**Background**

We run courses in which engineers program driverless racing cars, then race them on tracks laid out in halls and car parks. We build and repair our own fleet. We need a 1/10-scale driverless racing car with an onboard computer and a scanning lidar.

**Goals**

- Reach 10 m/s on the flat and pull away at 4 m/s².
- Turn round in a lane 2.2 m wide.
- Drive over cable covers 20 mm high.
- Run for 30 minutes of mixed driving on one 11.1 V pack. A pack change takes under two minutes, without tools.
- Survive running into a wall at 1.5 m/s with sensors and steering unharmed. A guard may be used up.
- Stop when the operator lets go of the handset or commands cease.

**Constraints**

- Lidar: 50 x 50 x 70 mm high, 130 g, four M3 holes in a 40 mm square. Its 270 degree view must stay free.
- Computer: 103 x 90 x 35 mm, four M3 holes at 58 x 86 mm, 12 V.
- A camera mount with a 1/4-20 screw.
- The upper equipment with its support weighs 1 kg and lands at 4 g: 40 N downward.
- Tyres: our stock size, 110 mm across and 45 mm wide.
- Mass: 4 kg at most, ready to run.
- The car stands in a case with 650 x 380 x 260 mm (length, width, height) of clear space.
- Carpet and smooth asphalt, dry, with dust and grit.
- 20 cars a year. Parts and shop work should cost no more than 4,000 euros a car without lidar and computer, and there is no budget for tooling.

**Design reasoning**

**What the track asks of the wheels**

I size the drive at the limit of 4 kg. Pulling away at 4 m/s² takes 16 N at the tyres, or 0.88 N m on a 55 mm radius. Four driven wheels would give the most grip, but they need a second differential, two more half-shafts and a shaft along the car. With the pack amidships and the motor at the back, about two thirds of the weight rests on the rear wheels, some 26 N. The tyres then need a friction of 16/26 = 0.6, which rubber on clean carpet should give. I drive the rear wheels only.

The motor lies across the car, behind the axle. Lengthwise it would need a bevel pair; crosswise, spur gears do. It is a bought brushless motor of 3,500 rpm/V. The reduction is 54/13 x 37/13 = 11.82, so the free speed is 38,850/11.82 = 3,290 rpm at the wheels, or 18.9 m/s. That leaves room for load and a sagging pack at 10 m/s. At 2.7 mN m an ampere, 50 A gives 1.6 N m at the wheels and 25 A gives 0.8. A hard start therefore draws on the peak, but only for the 2.5 s that it takes to reach 10 m/s.

A wheel that lands spinning can shock the gears, so the 54-tooth spur drives through six cork pegs between two steel plates. A 100 N spring squeezes them, and they slip from about 0.7 N m; the motor's peak there is 0.56. The spur is acetal and the other gears are alloy steel. Differential, idler and top shaft each run in two sealed ball bearings, and a cover keeps grit off the spur.

**One deck, because the lidar must stay low**

The lidar needs a free view and the case is 260 mm high. A second deck over the computer would put the lidar's top at 165 + 35.5 + 5 + 70 = 275.5 mm. So there is one deck, its top 165 mm above the floor, with the lidar in front, the computer behind it and the camera head behind that. The lidar's top is at 235 mm, and everything near its window's height stands in the 90 degrees that it does not read. The motor controller and the power board hang under the deck, close to pack, servo and motor.

The deck is 5 mm acrylic, 170 x 405 mm, and spans 291 mm between its risers. With all 40 N in the middle the moment is 40 x 291/4 = 2,900 N mm, which gives 4.3 MPa across the section there and a sag of 4 mm. In 3 mm sheet the sag would be 4.6 times as much, about 18 mm, and the controller would come down almost to the pack's retainer. Acrylic also insulates, and a spare is quickly laser-cut.

**Nylon without moulds**

Tub, towers, arms, gearbox halves, hubs, wheels and bumpers are mostly hollow or ribbed shapes. Moulding suits them, but 20 cars a year cannot pay for the moulds, and the cost aim excludes tooling. Milled in aluminium to the same shapes, the main chassis pieces alone would gain about 0.9 kg on an estimated 0.55 kg, and the car would pass 4 kg. I sinter them in PA12. As sintered, the holes are too rough for pivots, so hinges are reamed to 3.03 mm for 3 mm pins, and bearing seats are milled 0.07 mm under the bearing. Screws form their own threads in 2.5 mm holes. Plates are laser-cut; gears, axles and damper bodies are turned. One front arm and one rear arm serve both sides when turned over.

**Wheels that follow a cable cover**

Each corner has a lower arm, an upper turnbuckle and an oil damper inside a coil spring. At ride height the front spring holds 9.6 N and the rear 18 N, which carry 5 and 9.6 N at the wheels. The damper's stroke sets the travel: the front arm's outer pin can rise about 30 mm and the rear one 39 mm. The arms are the lowest pieces and hang about 34 mm above the floor, so they pass over a 20 mm cover.

The front suspension is kicked up by 30 degrees. The kingpins lean back with it, which gives 55 x tan 30 = 32 mm of trail.

**Steering with a weak link on purpose**

A waterproof servo stands on its head in the tub and turns two bellcranks under the floor. Its 18 mm horn, swung 45 degrees, turns them about 28 degrees; their 21 mm arms turn the 22 mm steering arms by 24 degrees at the outer wheel and 31 at the inner. As the kingpins lean back, that averages only 24 degrees on the floor. With a wheelbase of 330 mm the middle of the rear axle runs on a radius of 330/tan 24 = 740 mm, and the outer front tyre sweeps a circle of about 1.9 m.

In a hard corner the front tyres, at about 7 N each, pull 14 N x 27.5 mm = 0.39 N m on the kingpins; the lever, square to the kingpin, is 55 x sin 30. The servo gives 0.9 N m, but a spring-loaded cam in its horn yields at 0.55 to 0.8 N m to save its gears. Through the linkage, 0.55 becomes about 0.9 N m at the kingpins, more than twice the need.

**A bumper to use up**

At 4 kg and 1.5 m/s a wall must absorb 4.5 J. A rigid bar would pass the blow on to the lidar. Mine leans on an oval nylon loop with 22 mm of room inside, 20 at its screw bosses. By estimate it gives 38 N/mm and folds at 400 N: 10.5 mm takes 2.1 J, and another 6 mm the rest. The car feels about 12 g at its design mass. The case's length pays for this loop, and for a truss behind the motor.

**Supply and cables**

The pack holds 11.1 V x 5 Ah = 55 Wh. Using 80% of it, and 19 W for computer and lidar, leaves nearly 70 W on average for half an hour of driving. All current but the cell alarm's passes a 30 A fuse on the power board, which makes 12 V for the computer and lidar and 5 V for the servo. The pack lies in the tub under a retainer with two tongues and a finger latch. Two 22 mm holes in the floor let fingers push it up, and it leaves sideways below the deck.

**Building it**

Gearbox, dampers, links and hubs are built on the bench. Bulkhead, front suspension and steering go on the tub; then the gearbox slides between two cheeks at the tail, and the rear suspension follows. Guards and mounts come next, then the deck with its electronics, the wheels and the pack. For service the deck comes off with eight screws, once the pack, motor and servo leads are unplugged and the cable ties at nose, side guard and the tub's supply-lead post are cut.

**Check against the brief**

- Speed: met by calculation, 18.9 m/s free against 10. Acceleration: the torque is there, 1.6 against 0.88 N m; grip is to be tested on dusty floors.
- Turning: met, about 1.9 m of the 2.2 allowed.
- Cable covers: met at ride height, with about 34 mm. With the suspension fully compressed the belly comes down to about 16 mm and would touch, so stops must shorten the dampers' stroke before crossing at speed is tested.
- Run time and pack change: to be tested. No tool is needed.
- Wall at 1.5 m/s: to be tested. The loop keeps a set even after slower knocks, and a crash at racing speed breaks it.
- Stopping: to be tested. The car drives only while a handset button is held, and the controller stops when commands time out. A stop button on the car is missed: the model has none, and its switch or the pack's plug cuts the drive but does not brake. Still to be worked out are the button's connection to the RUN line on the power board, its place within reach, and how the controller brakes when that line drops.
- Lidar view, computer, camera screw and tyres: met. The lidar's 270 degrees are free, the computer's holes are 58 x 86 mm apart, the head's stud is 1/4-20 and the tyres are 110 x 45 mm.
- Dust and grit: not shown. Bearings and gears are shielded, but link balls, half-shaft forks and the computer's fan are open and must be run in dust.
- 40 N: met for the deck at 4.3 MPa, or 13 at a screw hole, against about 70 for acrylic; mounts and towers are to be drop-tested.
- Mass: not shown. The design mass is 3.35 kg; my sum of the pieces with wire comes nearer 3.7 kg, within a tenth of the 4 kg limit, so the first car gets weighed before more are built.
- Case: met at 565 mm long and 235 mm high, of 650 and 260. The tyres are 296 mm apart outside, and about 335 mm at full lock, of 380. With a looser loop the computer's supply cable would stand about 9 mm outside the right tyres and snag, so it is drawn in to about 3 mm inside them. It still stands some 26 mm outside the side guard, and the USB cable some 22, where a post can catch them: both need angled plugs.
- Cost: not costed; quotes must be set against the 4,000 euros. Sintered nylon, laser-cut plates and shared arms and links serve it; the many turned steel pieces pull the other way.

Two more weak spots remain. The nylon forks of the half-shafts run dry and will wear at high speed, so they need bushes. The motor has no position sensor, so crawling will be rough unless a sensored one is chosen, and it is also the only brake. If the supply fails at speed, the car rolls on and can hit someone. This stays open: the model has no brake for that yet. Until it has, the instructions must call for a barrier round the track that stops a 4 kg car at 21.5 m/s, the free speed on a freshly charged pack of 12.6 V, which is about 920 J, with nobody inside it while a car drives; whether every track can have one is still to be asked of the buyer.

design.py (build123d, millimetres) builds the pieces and their assembly, and ends with product, the parts list, where each made piece names the folder of its shop programs. Its other words: bodies: what moves as one, the first standing still; joins: how the copies of a body hold; joints: a tree, each at 0 in the pose drawn; stops: copies that meet at the end of a range; loops: pins that close a linkage; couples: gears, screws, belts and cables; rolls: how it runs on the floor; springs: their two ends; order: each copy with the way it comes from, and how far; show: about six seconds of the product at work; along: threaded on before the wire is fixed; yearly: how many are made in a year; spec: the ratings, loads, sizes and flows of such a product; drives: what moves each axis; harnesses: wires and cables with their ends, holds and runs, cut to length. Part 1 of 3:

FILE: design.py
"""A 1/10-scale driverless racing car: a rear-drive short-course truck under a sensor deck.

It drives toward -y, its left side is +x, and the front axle lies at y = 0.
"""
import math
from contextlib import contextmanager
from functools import cache

from build123d import *


# ---------------------------------------------------------------- sizes

# Fasteners and fits
M3_CLEAR, M3_PILOT, M3_HEAD_ROOM = 3.4, 2.5, 6.4
PIN_HOLE, PIN_THREAD, END_PLAY, WASHER = 3.2, 6, 0.3, 0.5
HINGE_BORE, PIVOT_BORE, AXLE_PIN_HOLE = 3.03, 4.03, 2.03  # reamed for bought pins and shoulders of 3, 4 and 2 mm
LEAD_IN = 0.4
NUT_POCKET = (5.8, 2)  # M3 locknut
SHAFT, JOURNAL, HUB_JOURNAL = 5, 4.98, 9.98  # shafts slide into their bearings
SMALL_BEARING, LARGE_BEARING = (5, 11, 4), (10, 15, 4)  # MR115 and 6700
SEAT_GRIP, SHAFT_FLOAT = 0.07, 0.3  # a bearing is pinched by its nylon seat, and trapped between two shoulders
BALL_LENGTH, LINK_END, DAMPER_END = 8, 21, 15

# Wheels; along a wheel's axis, 0 is the middle of the tread and + is outboard
WHEELBASE, HALF_TRACK, TYRE_R = 330, 125.5, 55
TREAD_PITCHES, SPOKES, RING_BOLTS = 32, 6, 18
INNER_BEAD_R, OUTER_BEAD_R, BEAD_AT = 36, 28, 19.5
FOAM_BORE, FOAM_D, FOAM_WIDTH = 72, 100, 34
HEX_AF, HEX_FACE, NUT_FACE = 12, 7, 10.5  # 12 mm wheel hexagon, M4 locknut
HUB_IN, HUB_OUT = -12.5, -0.5
HEX_PIN_AT, STUB_SHOULDER, STUB_TIP = 1.1, 6, 16.5

# Front suspension, as (x, height) in a frame that is kicked up about the axle
KICK_UP = 30
KICK = Pos(0, 0, TYRE_R) * Rot(-KICK_UP, 0, 0)
ARM_THICK, ARM_WEBS, ARM_BOSS, ARM_DROOP = 8, (5, 3), 5.5, 16  # the outer web is thinner, to clear the universal joint
FRONT_PIVOT, FRONT_ARM, FRONT_DAMPER_AT = (25, 8), 76, 44
FRONT_DAMPER_TOP, FRONT_DAMPER_Y = (29, 76), -17
FRONT_TOWER_Y = (-7, -1)
FRONT_CAMBER_BALL, FRONT_CAMBER_SLOPE, CAMBER_LINK = (97, 21), 13, 58
KINGPIN_X, KNUCKLE_HALF, KINGPIN_SHOULDER = 106, 12, 4
CASTER_BOSS = 7  # round the hinge pin, clear of the steering block
STEERING_ARM, STEERING_ARM_THICK = (-2, 22), 6
TIE_BAR_Y, TIE_BAR_THICK = -19.3, 2
BULKHEAD_FOOT, BULKHEAD_TOP, BULKHEAD_SEAT = 3.5, 40, 32
BULKHEAD_SCREW, SKID_SCREW = (5, 6), (15, -8)
TOWER_FOOT_SCREW, BRACE_SCREW, FRONT_MOUNT_SCREW = (13, 24), (11, 62), (14, 79)
BUMPER_SCREW, BUMPER_BACK = (16, 98), -68
BUMPER_HOLE_D, BUMPER_HOLE_PITCH, BUMPER_HOLE_Z = 14, 22, 109
LOOP_WIDTH, LOOP_Z = 108, (94.5, 107)
LOOP_DEPTH, LOOP_WALL, LOOP_NECK = 32, 5, 24

# Steering
SERVO_AT, SERVO_FACE, SERVO_EARS = (-40, 131), 85, 95
SERVO_HOLES = [(x, y) for x in (-5, 5) for y in (-14, 34)]  # standard servo, 48 x 10
SAVER_FOOT, SAVER_TOP, SAVER_R, HORN = 68, 81.5, 13, 18
SAVER_SEAT, SAVER_ROOF, SAVER_BORE, SAVER_STEM, SAVER_PILOT, SAVER_SOCKET = 69, 80.2, 15.6, 11.8, 6, 3
CAM_RING, CAM_APEX, CAM_NOTCH, CAM_SWEEP = (9, 11.8), 76.6, 1.9, 46
ADAPTER_AF, ADAPTER_Z, POST_SOCKET = 8, (80, 84), 9
POST_BORE, POST_D = 6, 5.96
POST_AT, CRANK_Z, CRANK_TOP = (18, 60), 66, 72
TIE_ARM, DRAG_ARM, SERVO_ARM = (0, -21), (0, 21), (24, 14)
TURNBUCKLES = {"Short turnbuckle": 37, "Long turnbuckle": 66}
TURNBUCKLE_THREAD, TURNBUCKLE_COLLAR, TURNBUCKLE_FLATS = 11, (4.5, 4), 3.5

# Tub
TUB_FOOT, TUB_RIM, TUB_WALL = 84, 100, 2.5
TUB_PLAN = [(22, 98), (47, 104, 30), (63, 118, 30), (80, 170, 60), (80, 262, 12), (34, 292)]
TRAY, TRAY_Y, BATTERY = (50, 165), 204.5, (47, 155, 26)
END_PAD, TOP_PAD, TOP_GAP = (20, 12, 7), (20, 16, 3), 2  # the foam is squeezed by about 30%
RETAINER_Y, RETAINER_WIDTH, RETAINER_THICK, KEEPER_X = 211, 20, 3, 31
LATCH_X, LATCH_CATCH = 56, 0.8
FINGER_HOLE, FINGER_PITCH = 22, 70
ALARM_AT, ALARM, TIE_POST = (50, 237), (35, 22, 10), (-66, 198, 118)
GUARD_Y, GUARD_SCREW, GUARD_TAB = 224, (72, 26), 5
TAIL_PLAY = 0.3  # the gearbox slides in between two cheeks, and its screws draw them shut

# Rear axle, as (x, z); y counts from the axle
REAR = Pos(0, WHEELBASE, 0)
REAR_PIVOT, REAR_ARM, REAR_DAMPER_AT = (28, 62), 85, 50
REAR_DAMPER_TOP, REAR_DAMPER_Y = (50, 148), -16
REAR_TOWER_Y = (-13, -7)
REAR_CAMBER_BALL, REAR_CAMBER_SLOPE = (101, 79), 18
REAR_TOWER_SCREWS, REAR_MOUNT_SCREW = [(12, 108), (12, 116)], (20, 145)
REAR_BUMPER_Y, REAR_BUMPER_SCREWS = 140, [(30, 88), (30, 134)]
STAY_SCREW, CLIP_AT = (24, 74), (42, 138.5)

# Transmission, as (y, z)
SPUR_MODULE, PINION_TEETH, SPUR_TEETH = 0.8, 13, 54
BOX_MODULE, TOP_TEETH, IDLER_TEETH, RING_TEETH = 0.9, 13, 23, 37
SHIFT, BACKLASH = 0.3, 0.08
BEVEL_MODULE, SIDE_TEETH, SPIDER_TEETH, BEVEL_FACE = 1.5, 12, 8, 3
SIDE_BACK, SPIDER_BACK = 8.7, 10.6
SIDE_SHIM, SPIDER_SHIM, SPIDER_SEAT = (5.1, 10, 0.2), (3.1, 8, 0.5), (12.6, 22.5, 2.2)
CUP_SPIGOT, CASE_SPIGOT, CASE_SCREW_SEAT = (19, 22.38, 7), (6, 5), -10
CASE_SOCKET, CASE_SLOT = 6.2, 6.6
OUTPUT_SEAL, OUTPUT_BORE, OUTPUT_SEAL_D, OUTPUT_SEAL_DEPTH, OUTPUT_SEAL_AT = (5, 1.5), 5.1, 7.5, 2.4, 1.5  # O-ring 5 x 1.5
SEAL_LEAD_IN, SEAL_LEAD_ANGLE, SEAL_EDGE_R = 0.35, 20, 0.3  # ISO 3601-2; the ring is squeezed by 0.25
BOX_HALF, BOX_BEARING, GEAR_X = 22, 16.5, (9, 15.5)
CUP_D, CUP_BORE, CUP_BACK, CUP_SCREW_R, GASKET = 31, 22.4, -12.5, 13.3, 0.5
PLATE_THICK, SPUR_X, PINION_X = 3, (-35, -29), (-35.5, -28.8, -24.4)
SLIPPER_D, SLIPPER_PLATE, SLIPPER_FLATS = 29, 2, 4
PEGS, PEG_D, PEG_R, PEG_PROUD, PEG_GRIP = 6, 7, 10.6, 1, 0.2
TOP_SHAFT_TIP, TOP_SHAFT_FLATS = -53, (-40, -26)
MOTOR_D, MOTOR_LENGTH, MOTOR_HOLES, MOTOR_SHAFT, MOTOR_NOSE = 36, 55, 25, 3.175, 15  # 540 motor face
SET_SCREW_X = -26.7
PLATE_SCREWS, CASE_SCREWS = [(12, 121.5), (30, 92)], [(-14, 97), (17, 61)]
CASE_SPIGOTS = [PLATE_SCREWS[0], CASE_SCREWS[1]]
COVER_SCREWS, TAIL_SCREWS, GUARD_LUG_SCREWS = [(53, 128), (35, 78.5)], [(-28, 85), (-28, 96)], [(26, 67), (36, 67)]
INNER_JOINT_X, OUTER_JOINT_X = 37.5, 98  # the inner yokes stay clear of the gearbox through their shafts' end float
YOKE_D, YOKE_THROAT, YOKE_PIN_AT, YOKE_LENGTH = 17, 7.5, 10.7, 13.8
CROSS, CROSS_PIN, CROSS_SPAN, TRUNNION_D, TRUNNION_BORE = 9, 2.5, 16, 3.97, 4
YOKE_EAR_BORE, YOKE_PIN, YOKE_PIN_THREAD = 2.6, 15, 5.9

# Dampers, downward from the upper eye
DAMPER_BORE, DAMPER_D, DAMPER_MOUTH, DAMPER_COLLAR, SPRING_TOP = 10, 14, -9, -20, -37
DAMPER_FLOOR = {"Front": -44, "Rear": -54}
DAMPER_ROD = {"Front": 46, "Rear": 50}
DAMPER_NOSE, SEAL_BORE, PISTON, ROD_GRIP, CUP_FLOOR, EYE_WIDTH = 8, 5.5, 4, 7, 3, 5.4
NOSE_THREAD, SEAL_CAP_DEPTH, SEAL_CAP_END = (9, 0.75), 4.5, 1.5
BLADDER_FLANGE, BLADDER_SQUEEZE = 1, 0.2
PISTON_D, PISTON_TAPER = DAMPER_BORE - 0.1, (0.3, 1)
PISTON_THREAD, PISTON_RUN_OUT, PISTON_RELIEF = (2, 0.4), 1, (2.2, 1.2)  # M2; a counterbore takes the run-out

# Deck
DECK_TOP, DECK_THICK, MOUNT_TOP, MOUNT_THICK = 165, 5, 149, 5
DECK_PLAN = [(85, 13, 10), (85, 340, 20), (76, 418, 14)]
FRONT_DECK_SCREWS, REAR_DECK_SCREWS = [(70, 33), (63, 53)], [(58, 357), (56, 400)]
LIDAR_Y, LIDAR_HOLES = 40, 40
COMPUTER_AT = (-24, 162)
STRAP_X, STRAP_SPAN, STRAP_WIDTH, STRAP_POST = -33, 114, 21, 17
COMPUTER_HOLES, COMPUTER_HOLES_AT = (58, 86), (4, -3)
BALL_HEAD_Y = 288
CONTROLLER_AT, CONTROLLER, CONTROLLER_HOLES = (15, 244), (70, 75, 18), (56, 40)
BOARD_AT, BOARD, BOARD_HOLES, BOARD_POST = (28, 147), (104, 80, 1.6), (80, 54), 10
NETWORK_HOLE, LIDAR_LEAD_HOLE = (16, 92), (-31, 268)


def toward(start, length, angle):
    return start[0] + length * math.cos(math.radians(angle)), start[1] + length * math.sin(math.radians(angle))


DIFF_AXIS = (0, 79)
IDLER_ANGLE, TOP_ANGLE, MOTOR_ANGLE = 60, 30, -25
IDLER_AXIS = toward(DIFF_AXIS, BOX_MODULE * (RING_TEETH + IDLER_TEETH) / 2, IDLER_ANGLE)
TOP_AXIS = toward(IDLER_AXIS, BOX_MODULE * (IDLER_TEETH + TOP_TEETH) / 2, TOP_ANGLE)
MOTOR_AXIS = toward(TOP_AXIS, SPUR_MODULE * (SPUR_TEETH + PINION_TEETH) / 2, MOTOR_ANGLE)
MOTOR_SCREWS = [toward(MOTOR_AXIS, MOTOR_HOLES / 2, MOTOR_ANGLE + a) for a in (90, -90)]
CUP_SCREWS = [toward((0, 0), CUP_SCREW_R, a) for a in range(45, 360, 90)]
PEG_PLACES = [toward((0, 0), PEG_R, 360 * k / PEGS) for k in range(PEGS)]
FRONT_OUTER_PIN, REAR_OUTER_PIN = toward(FRONT_PIVOT, FRONT_ARM, -ARM_DROOP), toward(REAR_PIVOT, REAR_ARM, -ARM_DROOP)
FRONT_DAMPER_FOOT, REAR_DAMPER_FOOT = toward(FRONT_PIVOT, FRONT_DAMPER_AT, -ARM_DROOP), toward(REAR_PIVOT, REAR_DAMPER_AT, -ARM_DROOP)
FRONT_CAMBER_ROOT = toward(FRONT_CAMBER_BALL, CAMBER_LINK, 180 - FRONT_CAMBER_SLOPE)
REAR_CAMBER_ROOT = toward(REAR_CAMBER_BALL, CAMBER_LINK, 180 - REAR_CAMBER_SLOPE)
DAMPER_LENGTH = {"Front": math.dist(FRONT_DAMPER_TOP, FRONT_DAMPER_FOOT), "Rear": math.dist(REAR_DAMPER_TOP, REAR_DAMPER_FOOT)}
SPRING_SEAT = {end: DAMPER_END + CUP_FLOOR - length for end, length in DAMPER_LENGTH.items()}
REAR_STUB_END = OUTER_JOINT_X + YOKE_THROAT + 0.5 - HALF_TRACK
OUTPUT_END = INNER_JOINT_X - YOKE_THROAT - 0.5
SEAL_LEAD_LENGTH = SEAL_LEAD_IN / math.tan(math.radians(SEAL_LEAD_ANGLE))
TUB_FLOOR, DECK_UNDER = TUB_FOOT + TUB_WALL, DECK_TOP - DECK_THICK

# Coil springs: wire, outside, active coils, free length, fitted length
SPRINGS = {
    "Front spring": (1.3, 18.2, 4.5, 41, SPRING_TOP - SPRING_SEAT["Front"]),  # 9.6 N carries 5 N at the wheel, which can drop 10 mm
    "Rear spring": (1.5, 18.4, 5.5, 57.5, SPRING_TOP - SPRING_SEAT["Rear"]),  # 18 N carries 9.6 N at the wheel, which can drop 9 mm
    "Slipper spring": (1.4, 8, 3, 11.2, 9),  # 100 N: cork on steel slips from 0.7 N m, a quarter over the motor's peak
    "Saver spring": (1.3, 15, 2, 17.6, SAVER_ROOF - SAVER_SEAT),  # 36 N on the cam at rest and 60 N at full lift
}

# ---------------------------------------------------------------- sketches and features

ADD, CUT, KEEP = Mode.ADD, Mode.SUBTRACT, Mode.INTERSECT
HERE = Location()
X, Y, Z = Vector(1, 0, 0), Vector(0, 1, 0), Vector(0, 0, 1)
ALONG_X = Plane.YZ.location


def outline(*corners):
    """A polygon; a corner's third number is its radius."""
    face = Face(Wire.make_polygon([c[:2] for c in corners]))
    for c in corners:
        if len(c) > 2:
            face = face.fillet_2d(c[2], [face.vertices().sort_by_distance((*c[:2], 0))[0]])
    return face


def both(*places):
    """The places, then their mirror images in reverse."""
    return [*places, *((-p[0], *p[1:]) for p in reversed(places))]


def rect(u0, u1, v0, v1, r=0):
    return outline(*((u, v, r) if r else (u, v) for u, v in ((u0, v0), (u1, v0), (u1, v1), (u0, v1))))


def centred(width, length, r=0, at=(0, 0)):
    return rect(at[0] - width / 2, at[0] + width / 2, at[1] - length / 2, at[1] + length / 2, r)


def discs(d, *places):
    return [Pos(*p) * Face(Wire.make_circle(d / 2)) for p in places or [(0, 0)]]


def grid(pitch, at=(0, 0)):
    return [(at[0] + i * pitch[0] / 2, at[1] + j * pitch[1] / 2) for i in (-1, 1) for j in (-1, 1)]


def hexagon(across):
    return outline(*(toward((0, 0), across / math.sqrt(3), a) for a in range(0, 360, 60)))


def around(sketch, count):
    return [Rot(0, 0, 360 * k / count) * sketch for k in range(count)]


def hull(*circles):
    """The outline stretched round circles (u, v, radius), given anticlockwise."""
    pairs = list(zip(circles, circles[1:] + circles[:1]))
    normals = [math.degrees(math.atan2(b[1] - a[1], b[0] - a[0]) - math.acos((a[2] - b[2]) / math.dist(a[:2], b[:2]))) for a, b in pairs]
    edges = []
    for k, (a, b) in enumerate(pairs):
        start, sweep_angle = normals[k - 1], (normals[k] - normals[k - 1]) % 360
        edges.append(Edge.make_three_point_arc(*(toward(a, a[2], start + sweep_angle * t) for t in (0, 0.5, 1))))
        edges.append(Edge.make_line(toward(a, a[2], normals[k]), toward(b, b[2], normals[k])))
    return Face(Wire(edges))


def cross_bracing(u0, u1, v0, v1, rib=1.5):
    """The four triangular windows that two diagonal ribs leave in a bay."""
    u, v = (u0 + u1) / 2, (v0 + v1) / 2
    return [outline((u0 + rib, v0), (u1 - rib, v0), (u, v - rib)), outline((u0 + rib, v1), (u, v + rib), (u1 - rib, v1)),
            outline((u0, v0 + rib), (u - rib, v), (u0, v1 - rib)), outline((u1, v0 + rib), (u1, v1 - rib), (u + rib, v))]


def pad(sketch, axis, start, end, mode=ADD, at=HERE):
    """Extrudes sketches along an axis. They are drawn in (y, z) for x, in (x, z) for y and in (x, y) for z."""
    plane, way = {"x": (Plane.YZ, X), "y": (Plane.XZ, Y), "z": (Plane.XY, Z)}[axis]
    faces = [at * Pos(way * min(start, end)) * plane.location * f for f in (sketch if isinstance(sketch, list) else [sketch])]
    return extrude(faces, abs(end - start), dir=turned(at, way), mode=mode)


def spin(profile, mode=ADD, at=HERE):
    """Revolves a profile of (radius, z) about z."""
    return revolve(at * Plane.XZ.location * outline(*profile), Axis(at.position, turned(at, Z)), mode=mode)


def tube(d, bend, *points):
    """A round bar through points, with bends of that radius."""
    with BuildLine(mode=Mode.PRIVATE) as path:
        FilletPolyline(*points, radius=bend) if len(points) > 2 else Line(*points)
    section = Plane(points[0], z_dir=Vector(points[1]) - Vector(points[0])).location * discs(d)[0]
    sweep(section, path.wire())


def turned(place, way):
    return (place * Pos(way)).position - place.position


def kicked(y, z):
    """A point of the front suspension's frame, as the car's (y, z)."""
    point = (KICK * Pos(0, y, z)).position
    return point.Y, point.Z


def ring_profile(bore, d, z0, z1):
    return [(bore / 2, z0), (d / 2, z0), (d / 2, z1), (bore / 2, z1)]


def cut_bore(d, start, end, at=HERE):
    """A bore along z with a lead-in at both mouths."""
    r = d / 2
    spin([(0, start), (r + LEAD_IN, start), (r, start + LEAD_IN), (r, end - LEAD_IN), (r + LEAD_IN, end), (0, end)], CUT, at)


def along_y(x, z):
    return Pos(x, 0, z) * Rot(-90, 0, 0)


def make_turned(profile):
    with BuildPart() as piece:
        spin(profile)
    return piece.part


def make_mirrored(left):
    with BuildPart() as piece:
        mirror(left, about=Plane.YZ)
    return piece.part


def half_tooth(r, module, teeth, shift, backlash):
    """Half the angle that a 20 degree involute tooth spans at radius r."""
    pressure, pitch_r = math.radians(20), module * teeth / 2
    there = math.acos(min(1, pitch_r * math.cos(pressure) / r))
    thick = module * (math.pi / 2 + 2 * shift * math.tan(pressure)) - backlash
    return math.degrees(thick / 2 / pitch_r + math.tan(pressure) - pressure - math.tan(there) + there)


def tip_radius(module, teeth, shift):
    return module * (teeth / 2 + 1 + shift)


def tooth_gaps(module, teeth, shift):
    """The gaps of a spur gear that has a tooth on +x."""
    tip = tip_radius(module, teeth, shift) + 0.05
    root = tip - 0.05 - 2.25 * module
    foot = max(module * teeth / 2 * math.cos(math.radians(20)), root + 0.3 * module)
    flank = [toward((0, 0), r, 180 / teeth - half_tooth(r, module, teeth, shift, BACKLASH)) for r in (foot, (foot + tip) / 2, tip)]
    other = [(u, -v) for u, v in flank]
    gap = Face(Wire([Edge.make_three_point_arc(*flank), Edge.make_three_point_arc(flank[2], (tip + 0.5, 0), other[2]),
                     Edge.make_three_point_arc(*other[::-1]), Edge.make_three_point_arc(other[0], (root, 0), flank[0])]))
    return around(Rot(0, 0, 180 / teeth) * gap, teeth)


CONE_LENGTH = BEVEL_MODULE * math.hypot(SIDE_TEETH, SPIDER_TEETH) / 2
BEVEL_TIP, BEVEL_ROOT = 0.75 * BEVEL_MODULE, -1.05 * BEVEL_MODULE


def bevel_blank(teeth, mate):
    """The (radius, z) of a bevel gear's toe and heel; the cone's apex is the origin."""
    cone, toe = math.atan2(teeth, mate), 1 - BEVEL_FACE / CONE_LENGTH
    return [(k * (CONE_LENGTH * math.sin(cone) + h * math.cos(cone)), k * (CONE_LENGTH * math.cos(cone) - h * math.sin(cone)))
            for k, h in ((toe, BEVEL_TIP - 0.1), (1, BEVEL_TIP), (1, BEVEL_ROOT - 0.4))]


def cut_bevel_teeth(teeth, mate):
    """Straight bevel teeth after Tredgold, with a gap on +x."""
    cone = math.atan2(teeth, mate)
    virtual, line = teeth / math.cos(cone), Vector(math.sin(cone), 0, math.cos(cone))
    flank = []
    for h in (BEVEL_ROOT, -0.9, -0.4, 0, 0.4, 0.8, BEVEL_TIP + 0.3):
        angle = 180 / virtual - half_tooth(BEVEL_MODULE * virtual / 2 + h, BEVEL_MODULE, virtual, 0, 0.2)
        polar = cone + math.atan(h / CONE_LENGTH)
        ray = Vector(*toward((0, 0), math.sin(polar), angle / math.cos(cone)), math.cos(polar))
        flank.append(ray / ray.dot(line))
    crown = line + Vector(math.cos(cone), 0, -math.sin(cone)) / 4
    gap = [*flank, crown, *(Vector(p.X, -p.Y, p.Z) for p in reversed(flank))]
    toe, heel = ([p * far for p in gap] for far in (3, CONE_LENGTH + 1))
    walls = [[toe[k - 1], toe[k], heel[k], heel[k - 1]] for k in range(len(gap))]
    add(around(Solid(Shell([Face(Wire.make_polygon(w)) for w in (toe, heel, *walls)])), teeth), mode=CUT)


# ---------------------------------------------------------------- wheels

TYRE_CARCASS = [(INNER_BEAD_R, -BEAD_AT), (39, -BEAD_AT), (40, -21.5), (52.5, -21.5, 8.5), (52.5, 21.5, 8.5),
                (40, 22.5, 20), (33, 21.5), (32.3, BEAD_AT), (OUTER_BEAD_R, BEAD_AT)]
TYRE_LINING = [(OUTER_BEAD_R, 17), (33.5, 17), (34.8, 19.7), (40, 20.4), (50.5, 19.6, 6.5), (50.5, -19.5, 6.5),
               (41.5, -19.5), (40.2, -17), (INNER_BEAD_R, -17)]
TREAD_SHOULDER = [(TYRE_R, 6), (54.3, 13.6), (53, 17.9), (49.5, 21.9), (46, 22.7), (43, 20.8)]
TREAD_BAND = [*((r, -z) for r, z in reversed(TREAD_SHOULDER)), *TREAD_SHOULDER]
CENTRE_BLOCKS = [[(-2, 0.2), (1.8, -0.8), (4.2, 3), (3.6, 8.6), (-0.6, 10.2), (-4, 8), (-4.2, 3.4)],
                 [(-1.6, -0.8), (2.2, 0.4), (4, 4), (4.2, 8), (0.8, 9.4), (-3.6, 9), (-4.2, 3)]]
SHOULDER_BLOCKS = [[(-3.8, 11.6), (0, 10.4), (3.8, 11.8), (3.5, 24), (-3.3, 24)], [(-3.7, 12), (0.4, 10.6), (3.8, 11.4), (3.4, 20.4), (-3.5, 20.4)]]


@cache
def tyre_envelope():
    """The tyre's outside, filled to the axis: a carcass with four staggered rows of blocks."""
    pitch = 360 / TREAD_PITCHES
    with BuildPart() as blocks:
        for k, (centre, shoulder) in enumerate(zip(CENTRE_BLOCKS, SHOULDER_BLOCKS)):
            for flip, lead in ((0, 0), (180, 0.5)):
                row = Rot(0, 0, 90 + (k + lead) * pitch) * Rot(flip, 0, 0)
                pad(outline(*centre), "x", 44, TYRE_R + 1, at=row)
                pad(outline(*shoulder), "x", 44, TYRE_R + 1, at=row * Rot(0, 0, pitch / 2))
                pad(centred(12, 0.7), "x", TYRE_R - 0.6, TYRE_R + 1, CUT, row * Pos(0, 0, 4.8) * Rot(30 * k - 15, 0, 0))
        spin(TREAD_BAND, KEEP)
    tread = around(blocks.part, TREAD_PITCHES // 2)
    with BuildPart() as tyre:
        spin([(0, -BEAD_AT), *TYRE_CARCASS[1:-1], (0, BEAD_AT)])
        add([block for row in tread for block in row.solids()])
    return tyre.part


TYRE_CORE = [(0, BEAD_AT), (OUTER_BEAD_R, BEAD_AT), *TYRE_LINING, (INNER_BEAD_R, -BEAD_AT), (0, -BEAD_AT)]


def make_tyre():
    envelope = tyre_envelope()
    with BuildPart() as tyre:
        add(envelope)
        spin(TYRE_CORE, CUT)
    return tyre.part


def make_tyre_foam():
    with BuildPart() as foam:
        pad(discs(FOAM_D), "z", 0, FOAM_WIDTH)
        pad(discs(FOAM_BORE), "z", 0, FOAM_WIDTH, CUT)
    return foam.part


def make_wheel():
    with BuildPart() as wheel:
        for side in (1, -1):
            pad(around(outline((6, -1.2 * side), (26.5, 3.6 * side), (26, 6.2 * side), (6, 2.2 * side)), SPOKES), "z", 5, BEAD_AT)
        spin([(7, 6), (27, 13), (27, 18.5), (22, 18.5), (7, 13.5)], KEEP)
        spin([(2.1, 2), (9, 2), (9, 12.5), (8, 13.5), (6.6, 13.5), (6.3, NUT_FACE), (2.1, NUT_FACE)])
        pad(hexagon(HEX_AF + 0.2), "z", 2, HEX_FACE, CUT)
        spin([(34.4, -21.5), (38.5, -21.5), (38.5, -BEAD_AT), (INNER_BEAD_R - 0.05, -BEAD_AT), (INNER_BEAD_R - 0.05, 8), (OUTER_BEAD_R + 2, 17),
              (OUTER_BEAD_R - 0.05, 17), (OUTER_BEAD_R - 0.05, BEAD_AT), (25, BEAD_AT), (25, 14.5), (29.6, 14.5), (34.4, 7.4)])
    return wheel.part


def make_bead_ring():
    with BuildPart() as ring:
        spin([(25, 0), (32, 0), (32, 1.2), (31.4, 1.8), (25.6, 1.8), (25, 1.2)])
        pad(around(Pos(28.8, 0) * hexagon(1.8), RING_BOLTS), "z", 1.8, 2.5)
    return ring.part


def make_wheel_hex():
    with BuildPart() as hub:
        pad(hexagon(HEX_AF), "z", 0, HEX_FACE)
        spin([(SHAFT / 2 + 0.1, 0), (7.5, 0), (7.5, HEX_FACE - 1.8), (5.7, HEX_FACE), (SHAFT / 2 + 0.1, HEX_FACE)], KEEP)
        pad(centred(10.6, 2.1), "z", 0, HEX_PIN_AT + 1, CUT)
    return hub.part


STUB_NOSE = [(JOURNAL / 2, STUB_SHOULDER - 0.5), (2, STUB_SHOULDER), (2, STUB_TIP - 0.5), (1.5, STUB_TIP), (0, STUB_TIP)]
FRONT_STUB = [(0, HUB_IN - 1.5), (3.3, HUB_IN - 1.5), (3.3, HUB_IN), (JOURNAL / 2, HUB_IN), *STUB_NOSE]
REAR_STUB = [(0, REAR_STUB_END), (2.2, REAR_STUB_END), (SHAFT / 2, REAR_STUB_END + 0.3), (SHAFT / 2, HUB_IN - 1), (3.3, HUB_IN - 1), *FRONT_STUB[2:]]
REAR_STUB_PINS = [HEX_PIN_AT, OUTER_JOINT_X + YOKE_PIN_AT - HALF_TRACK]


def make_front_stub_axle():
    with BuildPart() as stub:
        spin(FRONT_STUB)
        pad(discs(AXLE_PIN_HOLE, (0, HEX_PIN_AT)), "x", -3, 3, CUT)
    return stub.part


def make_rear_stub_axle():
    with BuildPart() as stub:
        spin(REAR_STUB)
        pad(discs(AXLE_PIN_HOLE, *((0, z) for z in REAR_STUB_PINS)), "x", -3, 3, CUT)
    return stub.part


# ---------------------------------------------------------------- suspension

def make_arm(length, inner, outer, inner_gap, outer_gap, damper_at, damper_y, pin_ends):
    """A wishbone along x from its inner pin; inner and outer are its spans along the pins. Turned over, it serves the other side."""
    half, wall = ARM_THICK / 2, damper_y - BALL_LENGTH / 2 - 3
    front, back = min(wall, inner[0]), inner[1]
    with BuildPart() as arm:
        pad(outline((-half, inner[0]), (damper_at - 20, inner[0]), (damper_at - 13, wall, 3), (damper_at + 13, wall, 3), (damper_at + 18, outer[0]),
                    (length + half, outer[0]), (length + half, outer[1]), (-half, back)), "z", -half, half)
        chamfer(arm.faces().filter_by(Axis.Z).edges(), 1)
        pad(hull((0, 0, half), (length, 0, half)), "y", front, back, KEEP)
        pad([rect(-half, 6, *inner_gap), rect(length - 10, length + half, *outer_gap)], "z", -half, half, CUT)
        for side in (1, -1):
            for span, web in zip(((6, damper_at), (damper_at, length - 10)), ARM_WEBS):
                pad(rect(*span, *outer_gap), "z", side * web / 2, side * half, CUT)
        pad(cross_bracing(11, damper_at - 8, *outer_gap, 2.5), "z", -half, half, CUT)
        pad(rect(damper_at + 8, length - 14, *outer_gap, 2), "z", -half, half, CUT)
        mounts = (damper_at, 0), (damper_at + 4.5, 0)
        pad(hull(*((*p, ARM_BOSS / 2) for p in mounts)), "y", outer_gap[0], wall + 22)
        pad(rect(damper_at - 11, damper_at + 11, wall + 3, wall + 3 + BALL_LENGTH), "z", -half, half, CUT)
        pad(discs(PIN_HOLE, *mounts), "y", wall, damper_y, CUT)
        pad(discs(M3_PILOT, *mounts), "y", damper_y, wall + 21, CUT)
        for x, end in zip((0, length), pin_ends):
            pad(discs(M3_PILOT, (x, 0)), "y", front, back, CUT)
            pad(discs(HINGE_BORE, (x, 0)), "y", front, end, CUT)
    return arm.part


SHORT_PIN, LONG_PIN, REAR_PIN = 30, 40, 45
FRONT_ARM_Y, CASTER_Y, FRONT_LUG_Y = (-19, 13), (-8, 4.7), (-11.7, 6.7)
REAR_ROOT_Y, REAR_TIP_Y, REAR_LUG_Y, CARRIER_LUG_Y = (-25, 20), (-16, 14), (-18, 13.5), (-8.5, 7.5)


def with_play(span):
    return span[0] - END_PLAY, span[1] + END_PLAY


def make_front_arm():
    return make_arm(FRONT_ARM, FRONT_ARM_Y, FRONT_ARM_Y, with_play(FRONT_LUG_Y), with_play(CASTER_Y), FRONT_DAMPER_AT, FRONT_DAMPER_Y, (FRONT_ARM_Y[1], 0))


def make_rear_arm():
    return make_arm(REAR_ARM, REAR_ROOT_Y, REAR_TIP_Y, with_play(REAR_LUG_Y), with_play(CARRIER_LUG_Y), REAR_DAMPER_AT, REAR_DAMPER_Y, (0, 0))


def cut_hub_seats(at):
    """Two MR115 seats with a shoulder between them."""
    r, width = (SMALL_BEARING[1] - SEAT_GRIP) / 2, SMALL_BEARING[2]
    spin([(0, HUB_IN), (r + 0.3, HUB_IN), (r, HUB_IN + 0.3), (r, HUB_IN + width), (r - 1, HUB_IN + width), (r - 1, HUB_OUT - width),
          (r, HUB_OUT - width), (r, HUB_OUT - 0.3), (r + 0.3, HUB_OUT), (0, HUB_OUT)], CUT, at)


@cache
def make_left_caster_block():
    """Its origin is where the kingpin crosses the axle."""
    pin, ball = ((p[0] - KINGPIN_X, p[1]) for p in (FRONT_OUTER_PIN, FRONT_CAMBER_BALL))
    jaw, top = KNUCKLE_HALF + 0.25, KNUCKLE_HALF + KINGPIN_SHOULDER - 0.2
    with BuildPart() as block:
        pad(outline((-14, CASTER_Y[0]), (-4, CASTER_Y[0]), (4.7, -3.5, 4), (4.7, CASTER_Y[1], 4), (-14, CASTER_Y[1])), "z", -top, top)
        pad(rect(-9, 9, -jaw, jaw, 2), "y", *CASTER_Y, CUT)
        pad(discs(CASTER_BOSS, pin), "y", *CASTER_Y)
        pad(hull((ball[0], top + 1, 4.6), (*ball, 3.8)), "y", CASTER_Y[0], FRONT_TOWER_Y[1])
        pad(discs(PIVOT_BORE), "z", -top, top, CUT)
        pad(discs(M3_PILOT, ball), "y", *CASTER_Y, CUT)
        cut_bore(HINGE_BORE, *CASTER_Y, along_y(*pin))
    return block.part


def make_right_caster_block():
    return make_mirrored(make_left_caster_block())


def make_steering_block():
    hub = HALF_TRACK - KINGPIN_X
    with BuildPart() as block:
        spin([(0, -KNUCKLE_HALF), (4, -KNUCKLE_HALF), (4.6, -9), (8.2, -5), (8.2, 5), (4.6, 9), (4, KNUCKLE_HALF), (0, KNUCKLE_HALF)])
        pad(discs(15.6), "x", 0, hub + HUB_OUT)
        pad(hull((1, 7, 5), (*STEERING_ARM, 3.8)), "z", -STEERING_ARM_THICK / 2, STEERING_ARM_THICK / 2)
        pad(discs(SMALL_BEARING[1] + 0.6), "x", -9, hub + HUB_IN, CUT)
        cut_hub_seats(Pos(hub, 0, 0) * ALONG_X)
        pad(discs(M3_PILOT, (0, 0), STEERING_ARM), "z", -KNUCKLE_HALF, KNUCKLE_HALF, CUT)
    return block.part


@cache
def make_left_hub_carrier():
    """Its origin is the wheel's centre."""
    pin, ball = ((p[0] - HALF_TRACK, p[1] - TYRE_R) for p in (REAR_OUTER_PIN, REAR_CAMBER_BALL))
    ear = REAR_TOWER_Y[1] + BALL_LENGTH
    with BuildPart() as carrier:
        pad(discs(16), "x", HUB_IN, HUB_OUT)
        pad([outline((HUB_IN, 0), (HUB_IN, -9.5), (pin[0], pin[1] + 3), (pin[0] + 1, pin[1] - 3.5), (-3, -9), (-3, 0)), *discs(8, pin)], "y", *CARRIER_LUG_Y)
        pad([outline((-4, 0), (-4, 12, 6), (ball[0] + 1, ball[1] + 3.4), (ball[0] - 1, ball[1] - 3.4), (HUB_IN, 10), (HUB_IN, 0)), *discs(7.6, ball)], "y", ear, CARRIER_LUG_Y[1])
        cut_hub_seats(ALONG_X)
        pad(discs(M3_PILOT, ball), "y", *CARRIER_LUG_Y, CUT)
        cut_bore(HINGE_BORE, *CARRIER_LUG_Y, along_y(*pin))
    return carrier.part


def make_right_hub_carrier():
    return make_mirrored(make_left_hub_carrier())


def turnbuckle_profile(length):
    r, half = TURNBUCKLE_COLLAR[0] / 2, TURNBUCKLE_COLLAR[1] / 2
    end = [(r, half), (1.5, half + 0.75), (1.5, length / 2 - 0.4), (1.1, length / 2), (0, length / 2)]
    return [(radius, -z) for radius, z in reversed(end)] + end


def make_turnbuckle(name):
    """M3, right-handed at +z and left-handed at -z, with spanner flats in the middle."""
    with BuildPart() as rod:
        spin(turnbuckle_profile(TURNBUCKLES[name]))
        pad([rect(s * TURNBUCKLE_FLATS / 2, s * 3, -3, 3) for s in (1, -1)], "z", -3, 3, CUT)
    return rod.part


def damper_body_profile(end):
    floor, r = DAMPER_FLOOR[end], DAMPER_D / 2
    foot, nose = floor - DAMPER_NOSE, NOSE_THREAD[0] / 2
    return [(SEAL_BORE / 2, foot), (nose - 0.5, foot), (nose - 0.5, foot + 1.2), (nose, foot + 1.7), (nose, floor - 2), (r, floor - 1.5),
            (r, DAMPER_COLLAR), (9, DAMPER_COLLAR),
            (9, DAMPER_COLLAR + 2.5), (r, DAMPER_COLLAR + 2.5), (r, DAMPER_MOUTH - 1.7), (r - 0.6, DAMPER_MOUTH - 1.1), (r - 0.6, DAMPER_MOUTH),
            (DAMPER_BORE / 2, DAMPER_MOUTH), (DAMPER_BORE / 2, floor), (1.55, floor), (1.55, floor - 1.5), (SEAL_BORE / 2, floor - 1.5)]


def make_damper_body(end):
    return make_turned(damper_body_profile(end))


CAP_SEAT, CAP_RIM, CAP_CROWN, EYE_R = DAMPER_MOUTH + BLADDER_FLANGE - BLADDER_SQUEEZE, -15, -5.5, 4.5
DAMPER_CAP = [(DAMPER_D / 2, CAP_RIM), (8.7, CAP_RIM), (8.7, -8), (6.5, CAP_CROWN), (EYE_R, CAP_CROWN), (EYE_R, EYE_R, 4), (0, EYE_R),
              (0, CAP_SEAT + 1.5), (4, CAP_SEAT + 1.5), (4, CAP_SEAT), (DAMPER_D / 2, CAP_SEAT)]


def make_damper_cap():
    """M14 x 1 inside; it squeezes the bladder's flange onto the body."""
    with BuildPart() as cap:
        spin(DAMPER_CAP)
        pad([rect(-6, 6, s * EYE_WIDTH / 2, s * 6) for s in (1, -1)], "z", CAP_CROWN, EYE_R, CUT)
        pad(discs(3.1), "y", -3, 3, CUT)
    return cap.part


def damper_rod_profile(end):
    """The piston is screwed tight against the shoulder at the upper end."""
    length, stud = DAMPER_ROD[end], PISTON_THREAD[0] / 2
    return [(0, 0), (1.1, 0), (1.5, 0.4), (1.5, length - PISTON), (stud, length - PISTON), (stud, length - 0.3), (stud - 0.3, length), (0, length)]


def make_damper_rod(end):
    return make_turned(damper_rod_profile(end))


# The piston's taper leads it into the bore, and clears the bore's unreamed foot at full droop
DAMPER_PISTON = [(PISTON_RELIEF[0] / 2, 0), (PISTON_D / 2 - PISTON_TAPER[0], 0), (PISTON_D / 2, PISTON_TAPER[1]), (PISTON_D / 2, PISTON),
                 (PISTON_THREAD[0] / 2, PISTON), (PISTON_THREAD[0] / 2, PISTON_RELIEF[1]), (PISTON_RELIEF[0] / 2, PISTON_RELIEF[1])]
PISTON_PORTS, PISTON_PORT_D = both((3.2, 0)), 1.2
ROD_GUIDE = [(1.55, 0), (SEAL_BORE / 2 - 0.025, 0), (SEAL_BORE / 2 - 0.025, 2.7), (SEAL_BORE / 2 - 0.2, 3), (1.55, 3)]
SEAL_CAP = [(M3_CLEAR / 2, -SEAL_CAP_END), (5.8, -SEAL_CAP_END), (5.8, SEAL_CAP_DEPTH), (NOSE_THREAD[0] / 2, SEAL_CAP_DEPTH), (NOSE_THREAD[0] / 2, 0), (M3_CLEAR / 2, 0)]
BLADDER_OUTSIDE = [(0, -5.2), (4.6, -5.2, 2), (4.8, 0), (6.4, 0), (6.4, BLADDER_FLANGE)]
BLADDER_INSIDE = [(3.9, BLADDER_FLANGE), (3.7, -4.3, 1.1), (0, -4.3)]


def make_damper_piston():
    with BuildPart() as piston:
        spin(DAMPER_PISTON)
        pad(discs(PISTON_PORT_D, *PISTON_PORTS), "z", 0, PISTON, CUT)
    return piston.part


def make_rod_guide():
    return make_turned(ROD_GUIDE)


def make_seal_cap():
    return make_turned(SEAL_CAP)


def make_bladder():
    """The damper is full of silicone oil; the 0.32 cm3 of air sealed in here takes up the 0.2 that the rod displaces."""
    return make_turned(BLADDER_OUTSIDE + BLADDER_INSIDE)


def make_preload_spacer():
    with BuildPart() as spacer:
        spin([(7.2, SPRING_TOP), (9.3, SPRING_TOP), (9.3, SPRING_TOP + 2), (8.6, SPRING_TOP + 2.5), (9.3, SPRING_TOP + 3),
              (9.3, DAMPER_COLLAR - 0.5), (8.8, DAMPER_COLLAR), (7.2, DAMPER_COLLAR)])
        pad(rect(-1, 1, -10, 0), "z", SPRING_TOP, DAMPER_COLLAR, CUT)
    return spacer.part


def make_spring_cup():
    return make_turned([(1.65, 0), (3.2, 0), (3.2, -2.5), (4.4, -2.5), (9.3, CUP_FLOOR - 1), (9.3, CUP_FLOOR), (7.6, CUP_FLOOR), (7.3, CUP_FLOOR + 2.5),
                        (6, CUP_FLOOR + 2.5), (6, CUP_FLOOR), (1.65, CUP_FLOOR)])


def make_spring(name):
    wire, d, _, _, fitted = SPRINGS[name]
    return make_turned(ring_profile(d - 2 * wire, d, 0, fitted))


# ---------------------------------------------------------------- chassis

RETAINER, RETAINER_UNDER = Pos(0, RETAINER_Y, TUB_FLOOR), BATTERY[2] + TOP_GAP


def make_tub():
    plan = outline(*both(*TUB_PLAN))
    servo_holes = [(SERVO_AT[0] + x, SERVO_AT[1] + y) for x, y in SERVO_HOLES]
    guard_holes = grid((2 * GUARD_SCREW[0], 2 * GUARD_SCREW[1]), (0, GUARD_Y))
    nose_top, cheek = kicked(FRONT_TOWER_Y[1], 68), BOX_HALF + TAIL_PLAY / 2
    with BuildPart() as tub:
        pad(plan, "z", TUB_FOOT, TUB_RIM)
        chamfer(tub.faces().sort_by(Axis.Z)[0].edges(), 1.5)
        pad(Face(plan.outer_wire().offset_2d(-TUB_WALL)), "z", TUB_FLOOR, TUB_RIM, CUT)
        # Floor ribs and the battery tray
        pad([centred(157, 2, at=(0, GUARD_Y + y)) for y in (-46, -GUARD_SCREW[1], 0, GUARD_SCREW[1])], "z", TUB_FLOOR, TUB_FLOOR + 4)
        pad(centred(TRAY[0] + 2 * TUB_WALL, TRAY[1] + 2 * TUB_WALL, 4, (0, TRAY_Y)), "z", TUB_FLOOR, TUB_RIM)
        # The kicked-up nose, braced crosswise
        pad(outline(kicked(FRONT_TOWER_Y[1], BULKHEAD_TOP), nose_top, (72, nose_top[1], 30), (121, 104), (121, TUB_FOOT), (31, TUB_FOOT), kicked(11, BULKHEAD_TOP)), "x", -21, 21)
        pad(cross_bracing(-18, 18, 46, 80, 2) + cross_bracing(-18, 18, 83, 118, 2), "z", TUB_FLOOR, 120, CUT)
        pad(discs(12, *both(POST_AT)), "z", TUB_FOOT, POST_TOP + 10)
        pad(discs(POST_BORE, *both(POST_AT)), "z", TUB_FOOT, POST_TOP, CUT)
        pad(discs(M3_PILOT, *both(POST_AT)), "z", POST_TOP, POST_TOP + 8, CUT)
        pad(rect(-13, -7, 106.5, 109), "y", 79, 84, CUT)  # for a cable tie
        # The tail's cheeks take the gearbox
        pad(outline((-44, TUB_FOOT), (-36, 79), (-21, 79, 4), (-21, 103, 4), (-44, 103)), "x", -BOX_HALF - 6, BOX_HALF + 6, at=REAR)
        pad(outline(*both((cheek, -36), (cheek, -22), (cheek + 2, -20))), "z", 70, 110, CUT, REAR)
        pad(discs(M3_CLEAR, *TAIL_SCREWS), "x", -30, 30, CUT, REAR)
        pad(centred(*TRAY, 1.5, (0, TRAY_Y)), "z", TUB_FLOOR, 110, CUT)
        pad([centred(3, 3, at=p) for p in grid((BATTERY[0] + 3.8, 100), (0, TRAY_Y))], "z", TUB_FLOOR, TUB_RIM - 2)
        # Keepers for the retainer's two tongues, the ridge for its latch, and holes to push the pack up through
        for side, top, tongue in ((-1, RETAINER_UNDER + 7, RETAINER_UNDER), (1, TUB_RIM - TUB_FLOOR, END_PLAY)):
            span = side * TRAY[0] / 2, side * KEEPER_X
            pad(centred(RETAINER_WIDTH + 8, top, at=(0, top / 2)), "x", *span, at=RETAINER)
            pad(rect(*with_play((-RETAINER_WIDTH / 2, RETAINER_WIDTH / 2)), tongue - END_PLAY, tongue + RETAINER_THICK), "x", *span, CUT, RETAINER)
        pad(outline((LATCH_X, 0), (LATCH_X + 5, 0), (LATCH_X + 2, END_PLAY + LATCH_CATCH), (LATCH_X, END_PLAY + LATCH_CATCH)), "y", -8, 8, at=RETAINER)
        pad(discs(FINGER_HOLE, *((0, TRAY_Y + s * FINGER_PITCH / 2) for s in (1, -1))), "z", TUB_FOOT, TUB_FLOOR, CUT)
        # The supply lead is tied to a post
        pad(centred(6, 7, 1, TIE_POST), "z", TUB_FLOOR, TIE_POST[2])
        pad(centred(3.5, 2, at=(TIE_POST[1], TIE_POST[2] - 3.5)), "x", TIE_POST[0] - 3, TIE_POST[0] + 3, CUT)
        # Servo seat and screw bosses
        pad([centred(20, 7.4, 1, (SERVO_AT[0], y)) for _, y in servo_holes[:2]], "z", TUB_FLOOR, SERVO_EARS)
        pad(centred(20.6, 40.6, at=(SERVO_AT[0], SERVO_AT[1] + 10)), "z", TUB_FOOT, TUB_RIM, CUT)
        pad(discs(8, *guard_holes), "z", TUB_FLOOR, TUB_FOOT + 11)
        pad(discs(M3_PILOT, *servo_holes), "z", SERVO_EARS - 9, SERVO_EARS, CUT)
        pad(discs(M3_PILOT, *guard_holes), "z", TUB_FOOT, TUB_FOOT + 12, CUT)
        pad(discs(M3_PILOT, *both(BULKHEAD_SCREW)), "z", BULKHEAD_TOP - 1, BULKHEAD_TOP + 10, CUT, KICK)
        pad(discs(M3_PILOT, *both(BRACE_SCREW)), "y", FRONT_TOWER_Y[0], 8, CUT, KICK)
    return tub.part


def make_side_guard():
    """The left guard about its middle; turned end for end it is the right one."""
    with BuildPart() as guard:
        pad(outline((80.3, -44), (118, -37, 5), (118, 37, 5), (80.3, 44)), "z", 91, 100)
        pad(outline((83.3, -40.4), (115, -34.5, 3), (115, 34.5, 3), (83.3, 40.4)), "z", 91, 100, CUT)
        pad(rect(-38, 38, 90, 106, 2), "x", 115.5, 118.5)
        pad(rect(82, 116, -1.5, 1.5), "z", 91, 97)
        for y in (-GUARD_SCREW[1], GUARD_SCREW[1]):
            pad(outline((62, TUB_FOOT - GUARD_TAB), (85, TUB_FOOT - GUARD_TAB, 3), (88, 91), (83.3, 96), (80.3, 96), (80.3, TUB_FOOT), (62, TUB_FOOT)), "y", y - 6, y + 6)
            pad(discs(M3_CLEAR, (GUARD_SCREW[0], y)), "z", TUB_FOOT - GUARD_TAB, TUB_FOOT, CUT)
    return guard.part


def make_battery_retainer():
    """It slides in from the left. Two tongues hold it down, and a latch that a finger lifts keeps it in."""
    half, top, leg = RETAINER_WIDTH / 2, RETAINER_UNDER + RETAINER_THICK, KEEPER_X + END_PLAY
    toe, instep, heel, tab = TRAY[0] / 2 + END_PLAY, END_PLAY + RETAINER_THICK, leg + 4, LATCH_X + 7
    leaf = END_PLAY + LATCH_CATCH + 0.2
    with BuildPart() as bar:
        pad(outline((-KEEPER_X - 2, RETAINER_UNDER), (leg, RETAINER_UNDER, 2), (leg, instep), (toe + 1.5, instep), (toe, instep - 1.2), (toe, END_PLAY),
                    (heel, END_PLAY), (heel, top, 2), (-KEEPER_X + 1, top), (-KEEPER_X - 2, top - 1.5)), "y", -half, half)
        pad(outline((-22, top), (leg + 2, top), (leg - 2, top + 3), (-16, top + 3)), "y", -2, 2)
        pad(outline((heel, leaf), (LATCH_X - 4, leaf), (LATCH_X - 1.5, END_PLAY), (LATCH_X - 0.1, END_PLAY), (LATCH_X - 0.1, leaf), (tab + 2.5, leaf, 3),
                    (tab + 2.5, 22), (tab + 11, 22), (tab + 11, 24.5), (tab, 24.5, 2), (tab, instep, 1), (heel, instep)), "y", -7, 7)
    return bar.part


def make_foam_pad(width, length, thick):
    with BuildPart() as foam:
        pad(centred(width, length, 1), "z", 0, thick)
    return foam.part

def make_front_bulkhead():
    lugs = hull(*both((*FRONT_PIVOT, FRONT_PIVOT[1] - BULKHEAD_FOOT)))
    with BuildPart() as bulkhead:
        pad(rect(-20.5, 20.5, BULKHEAD_FOOT, 15), "y", TIE_BAR_Y, 19.5)
        pad(lugs, "y", *FRONT_LUG_Y)
        pad(lugs, "y", FRONT_ARM_Y[1] + END_PLAY, 19.5)
        pad(rect(-17, 17, FRONT_TOWER_Y[1], 11), "z", 15, BULKHEAD_TOP)
        pad(rect(-10, 10, -16, -4, 2), "z", 6.5, 15, CUT)
        for pin in both(FRONT_PIVOT):
            cut_bore(HINGE_BORE, *FRONT_LUG_Y, along_y(*pin))
        pad(discs(M3_PILOT, *both(FRONT_PIVOT, TOWER_FOOT_SCREW)), "y", FRONT_TOWER_Y[1], 20, CUT)
        pad(discs(M3_PILOT, *both(SKID_SCREW)), "z", BULKHEAD_FOOT, 13, CUT)
        pad(discs(M3_CLEAR, *both(BULKHEAD_SCREW)), "z", BULKHEAD_SEAT, BULKHEAD_TOP, CUT)
        pad(discs(M3_HEAD_ROOM, *both(BULKHEAD_SCREW)), "z", BULKHEAD_FOOT, BULKHEAD_SEAT, CUT)
    return bulkhead.part


def make_tie_bar():
    with BuildPart() as bar:
        pad(hull(*both((FRONT_PIVOT[0], 0, 4.4))), "z", 0, TIE_BAR_THICK)
        pad(discs(PIN_HOLE, *both((FRONT_PIVOT[0], 0))), "z", 0, TIE_BAR_THICK, CUT)
    return bar.part


def make_front_tower():
    x, z = FRONT_CAMBER_ROOT
    boss = FRONT_DAMPER_Y + EYE_WIDTH / 2 + END_PLAY
    with BuildPart() as tower:
        pad(outline(*both((18, 18, 2), (x + 4, z - 4, 3), (x + 4, z + 4, 3), (23, 48, 6), (23, 64, 6), (35, 72, 4), (34, 82, 4), (18, 84, 4))), "y", *FRONT_TOWER_Y)
        pad(discs(7, *both(FRONT_DAMPER_TOP)), "y", boss, FRONT_TOWER_Y[0])
        pad(cross_bracing(-19, 19, 29, 44) + cross_bracing(-10, 10, 70, 82), "y", FRONT_TOWER_Y[0], FRONT_TOWER_Y[0] + 3.5, CUT)
        pad(discs(M3_CLEAR, *both(TOWER_FOOT_SCREW, BRACE_SCREW, FRONT_MOUNT_SCREW)), "y", *FRONT_TOWER_Y, CUT)
        pad(discs(M3_PILOT, *both(FRONT_CAMBER_ROOT, FRONT_DAMPER_TOP)), "y", boss, FRONT_TOWER_Y[1], CUT)
    return tower.part


def make_rear_tower():
    x, z = REAR_CAMBER_ROOT
    with BuildPart() as tower:
        pad(outline(*both((24, 103), (32, z - 4, 3), (x + 4, z - 4, 3), (x + 4, z + 4, 3), (33, 112, 8), (33, 138, 4), (41, 146), (41, 150))), "y", *REAR_TOWER_Y)
        pad(hull(*both((*REAR_DAMPER_TOP, 3.6))), "y", *REAR_TOWER_Y)
        pad(rect(-26, 26, 122, 140, 5), "y", *REAR_TOWER_Y, CUT)  # the motor's leads pass here
        pad(discs(M3_CLEAR, *both(*REAR_TOWER_SCREWS, REAR_MOUNT_SCREW)), "y", *REAR_TOWER_Y, CUT)
        pad(discs(M3_PILOT, *both(REAR_CAMBER_ROOT, REAR_DAMPER_TOP)), "y", *REAR_TOWER_Y, CUT)
    return tower.part


def cut_nut_seats(screws, at):
    """Holes for the deck's screws, with pockets that keep their nuts from turning."""
    under = MOUNT_TOP - MOUNT_THICK
    pad(discs(M3_CLEAR, *both(*screws)), "z", under, MOUNT_TOP, CUT, at)
    pad([Pos(*p) * hexagon(NUT_POCKET[0]) for p in both(*screws)], "z", under, under + NUT_POCKET[1], CUT, at)


def make_front_body_mount():
    under, foot = MOUNT_TOP - MOUNT_THICK, kicked(FRONT_TOWER_Y[1], 70)
    with BuildPart() as mount:
        pad(outline(*both((46, 137.5), (50, under), (79, under), (79, MOUNT_TOP), (46, MOUNT_TOP, 2), (40, 142, 4))), "y", 20, 60)
        pad(rect(-79, 79, 20, 60, 6), "z", 130, MOUNT_TOP, KEEP)
        pad(rect(-36, 36, 26, 44, 3), "z", 130, MOUNT_TOP, CUT)
        pad(outline(foot, (50, foot[1]), (58, 139), kicked(FRONT_TOWER_Y[1], 96)), "x", -21, 21)
        for x in (-56, -48, 48, 56):
            pad(outline((24, under + 1), (40, 135), (46, 135), (58, under + 1)), "x", x - 1, x + 1)
        pad(discs(M3_PILOT, *both(FRONT_MOUNT_SCREW)), "y", FRONT_TOWER_Y[0], 8, CUT, KICK)
        cut_nut_seats(FRONT_DECK_SCREWS, HERE)
    return mount.part


def make_rear_body_mount():
    under, face = MOUNT_TOP - MOUNT_THICK, REAR_TOWER_Y[1]
    with BuildPart() as mount:
        pad(outline(*both((30, face), (44, 6, 6), (78, 6, 5), (78, 26, 5), (66, 38, 6), (64, 78, 6))), "z", under, MOUNT_TOP)
        pad(rect(-28, 28, face, 3), "z", 141, under)
        pad(cross_bracing(-46, 46, 14, 70, 5), "z", under, MOUNT_TOP, CUT)
        # A clip for the motor's leads
        pad(discs(14, (0, CLIP_AT[1])), "y", CLIP_AT[0] - 3, CLIP_AT[0] + 3)
        pad([*discs(9.6, (0, CLIP_AT[1])), centred(4, 8, at=(0, CLIP_AT[1] - 5))], "y", CLIP_AT[0] - 3, CLIP_AT[0] + 3, CUT)
        pad(discs(M3_PILOT, *both(REAR_MOUNT_SCREW)), "y", face, face + 9, CUT)
        pad(discs(M3_CLEAR, *both(STAY_SCREW)), "z", under, MOUNT_TOP, CUT)
        cut_nut_seats(REAR_DECK_SCREWS, REAR.inverse())
    return mount.part


def make_riser(screws):
    """A bridge between a body mount and the deck."""
    half, front, back = screws[0][0] + 4.5, screws[0][1] - 7, screws[1][1] + 6
    with BuildPart() as riser:
        pad(rect(-half, half, front, back, 4), "z", MOUNT_TOP, DECK_UNDER)
        pad(outline(*both((48, MOUNT_TOP), (39, DECK_UNDER - 2, 5))), "y", front, back, CUT)
        pad(rect(-36, 36, front + 8, back - 8, 3), "z", MOUNT_TOP, DECK_UNDER, CUT)
        pad(discs(M3_CLEAR, *both(*screws)) + discs(8, *LIDAR_SCREWS), "z", MOUNT_TOP, DECK_UNDER, CUT)
    return riser.part


def make_front_bumper():
    def skin(depth):
        """The skid's side view, so far in from its outer face."""
        return [(-82 + depth, 122), (-78 + depth, 95.5 + 0.6 * depth, 14 - depth), kicked(-26, BULKHEAD_FOOT - 3 + depth), kicked(2, BULKHEAD_FOOT - 3 + depth)]

    with BuildPart() as bumper:
        pad(discs(11, *both(BUMPER_SCREW)), "y", -80, BUMPER_BACK)
        pad(outline(*skin(1), (0, 122)), "x", -30, 30, KEEP)
        pad(outline(*skin(0), *skin(3)[::-1]), "x", -60, 60)
        pad(outline(*both((23, 48), (23, 69, 20), (32, 82), (49, 96, 30), (59, 122))), "y", -90, 10, KEEP)
        for x in range(-20, 21, 10):
            pad(outline((-66, 90.5), (-58, 84), kicked(-26, -1), kicked(-2, -1), kicked(1, 1.5), kicked(-26, 1.5)), "x", x - 1.8, x + 1.8)
        # Ribs between the holes lean on the brace, and a web backs the main bar
        for k in (-1.5, -0.5, 0.5, 1.5):
            x = k * BUMPER_HOLE_PITCH
            pad(outline((-79.5, 122), (-77, 103), (-73, 95), (BUMPER_BACK, 92), (BUMPER_BACK, 122)), "x", x - 1.7, x + 1.7)
        pad(outline(*both((56, -78, 20), (92, -70), (92, -65, 2), (56, -64, 20))), "z", 120.5, 124.5)
        # The main bar, the hoop over it and the two ears
        tube(8.5, 120, *both((98, -69.5, 122.5), (56, -79.5, 122.5)))
        tube(7, 14, *both((63, -78, 122.5), (42, -85, 146)))
        for side in (1, -1):
            tube(6, 9, (side * 88, -72, 122.5), (side * 76, -77, 142), (side * 46, -83.6, 141.4))
        pad(discs(BUMPER_HOLE_D, *((k * BUMPER_HOLE_PITCH, BUMPER_HOLE_Z) for k in range(-2, 3))), "y", -90, -60, CUT)
        for k in range(-2, 3):
            rim = along_y(k * BUMPER_HOLE_PITCH, BUMPER_HOLE_Z) * Pos(0, 0, -80) * Rot(8.5, 0, 0)
            spin([(0, -1), (BUMPER_HOLE_D / 2 + 1.8, -1), (BUMPER_HOLE_D / 2 - 0.7, 1.5), (0, 1.5)], CUT, rim)
        pad(discs(8.5, *both(BUMPER_SCREW)), "y", -90, BUMPER_BACK - 3, CUT)
        pad(discs(M3_CLEAR, *both(BUMPER_SCREW)), "y", -90, BUMPER_BACK, CUT)
        pad(discs(M3_CLEAR, *both(SKID_SCREW)), "z", -2, BULKHEAD_FOOT + 1, CUT, KICK)
    return bumper.part
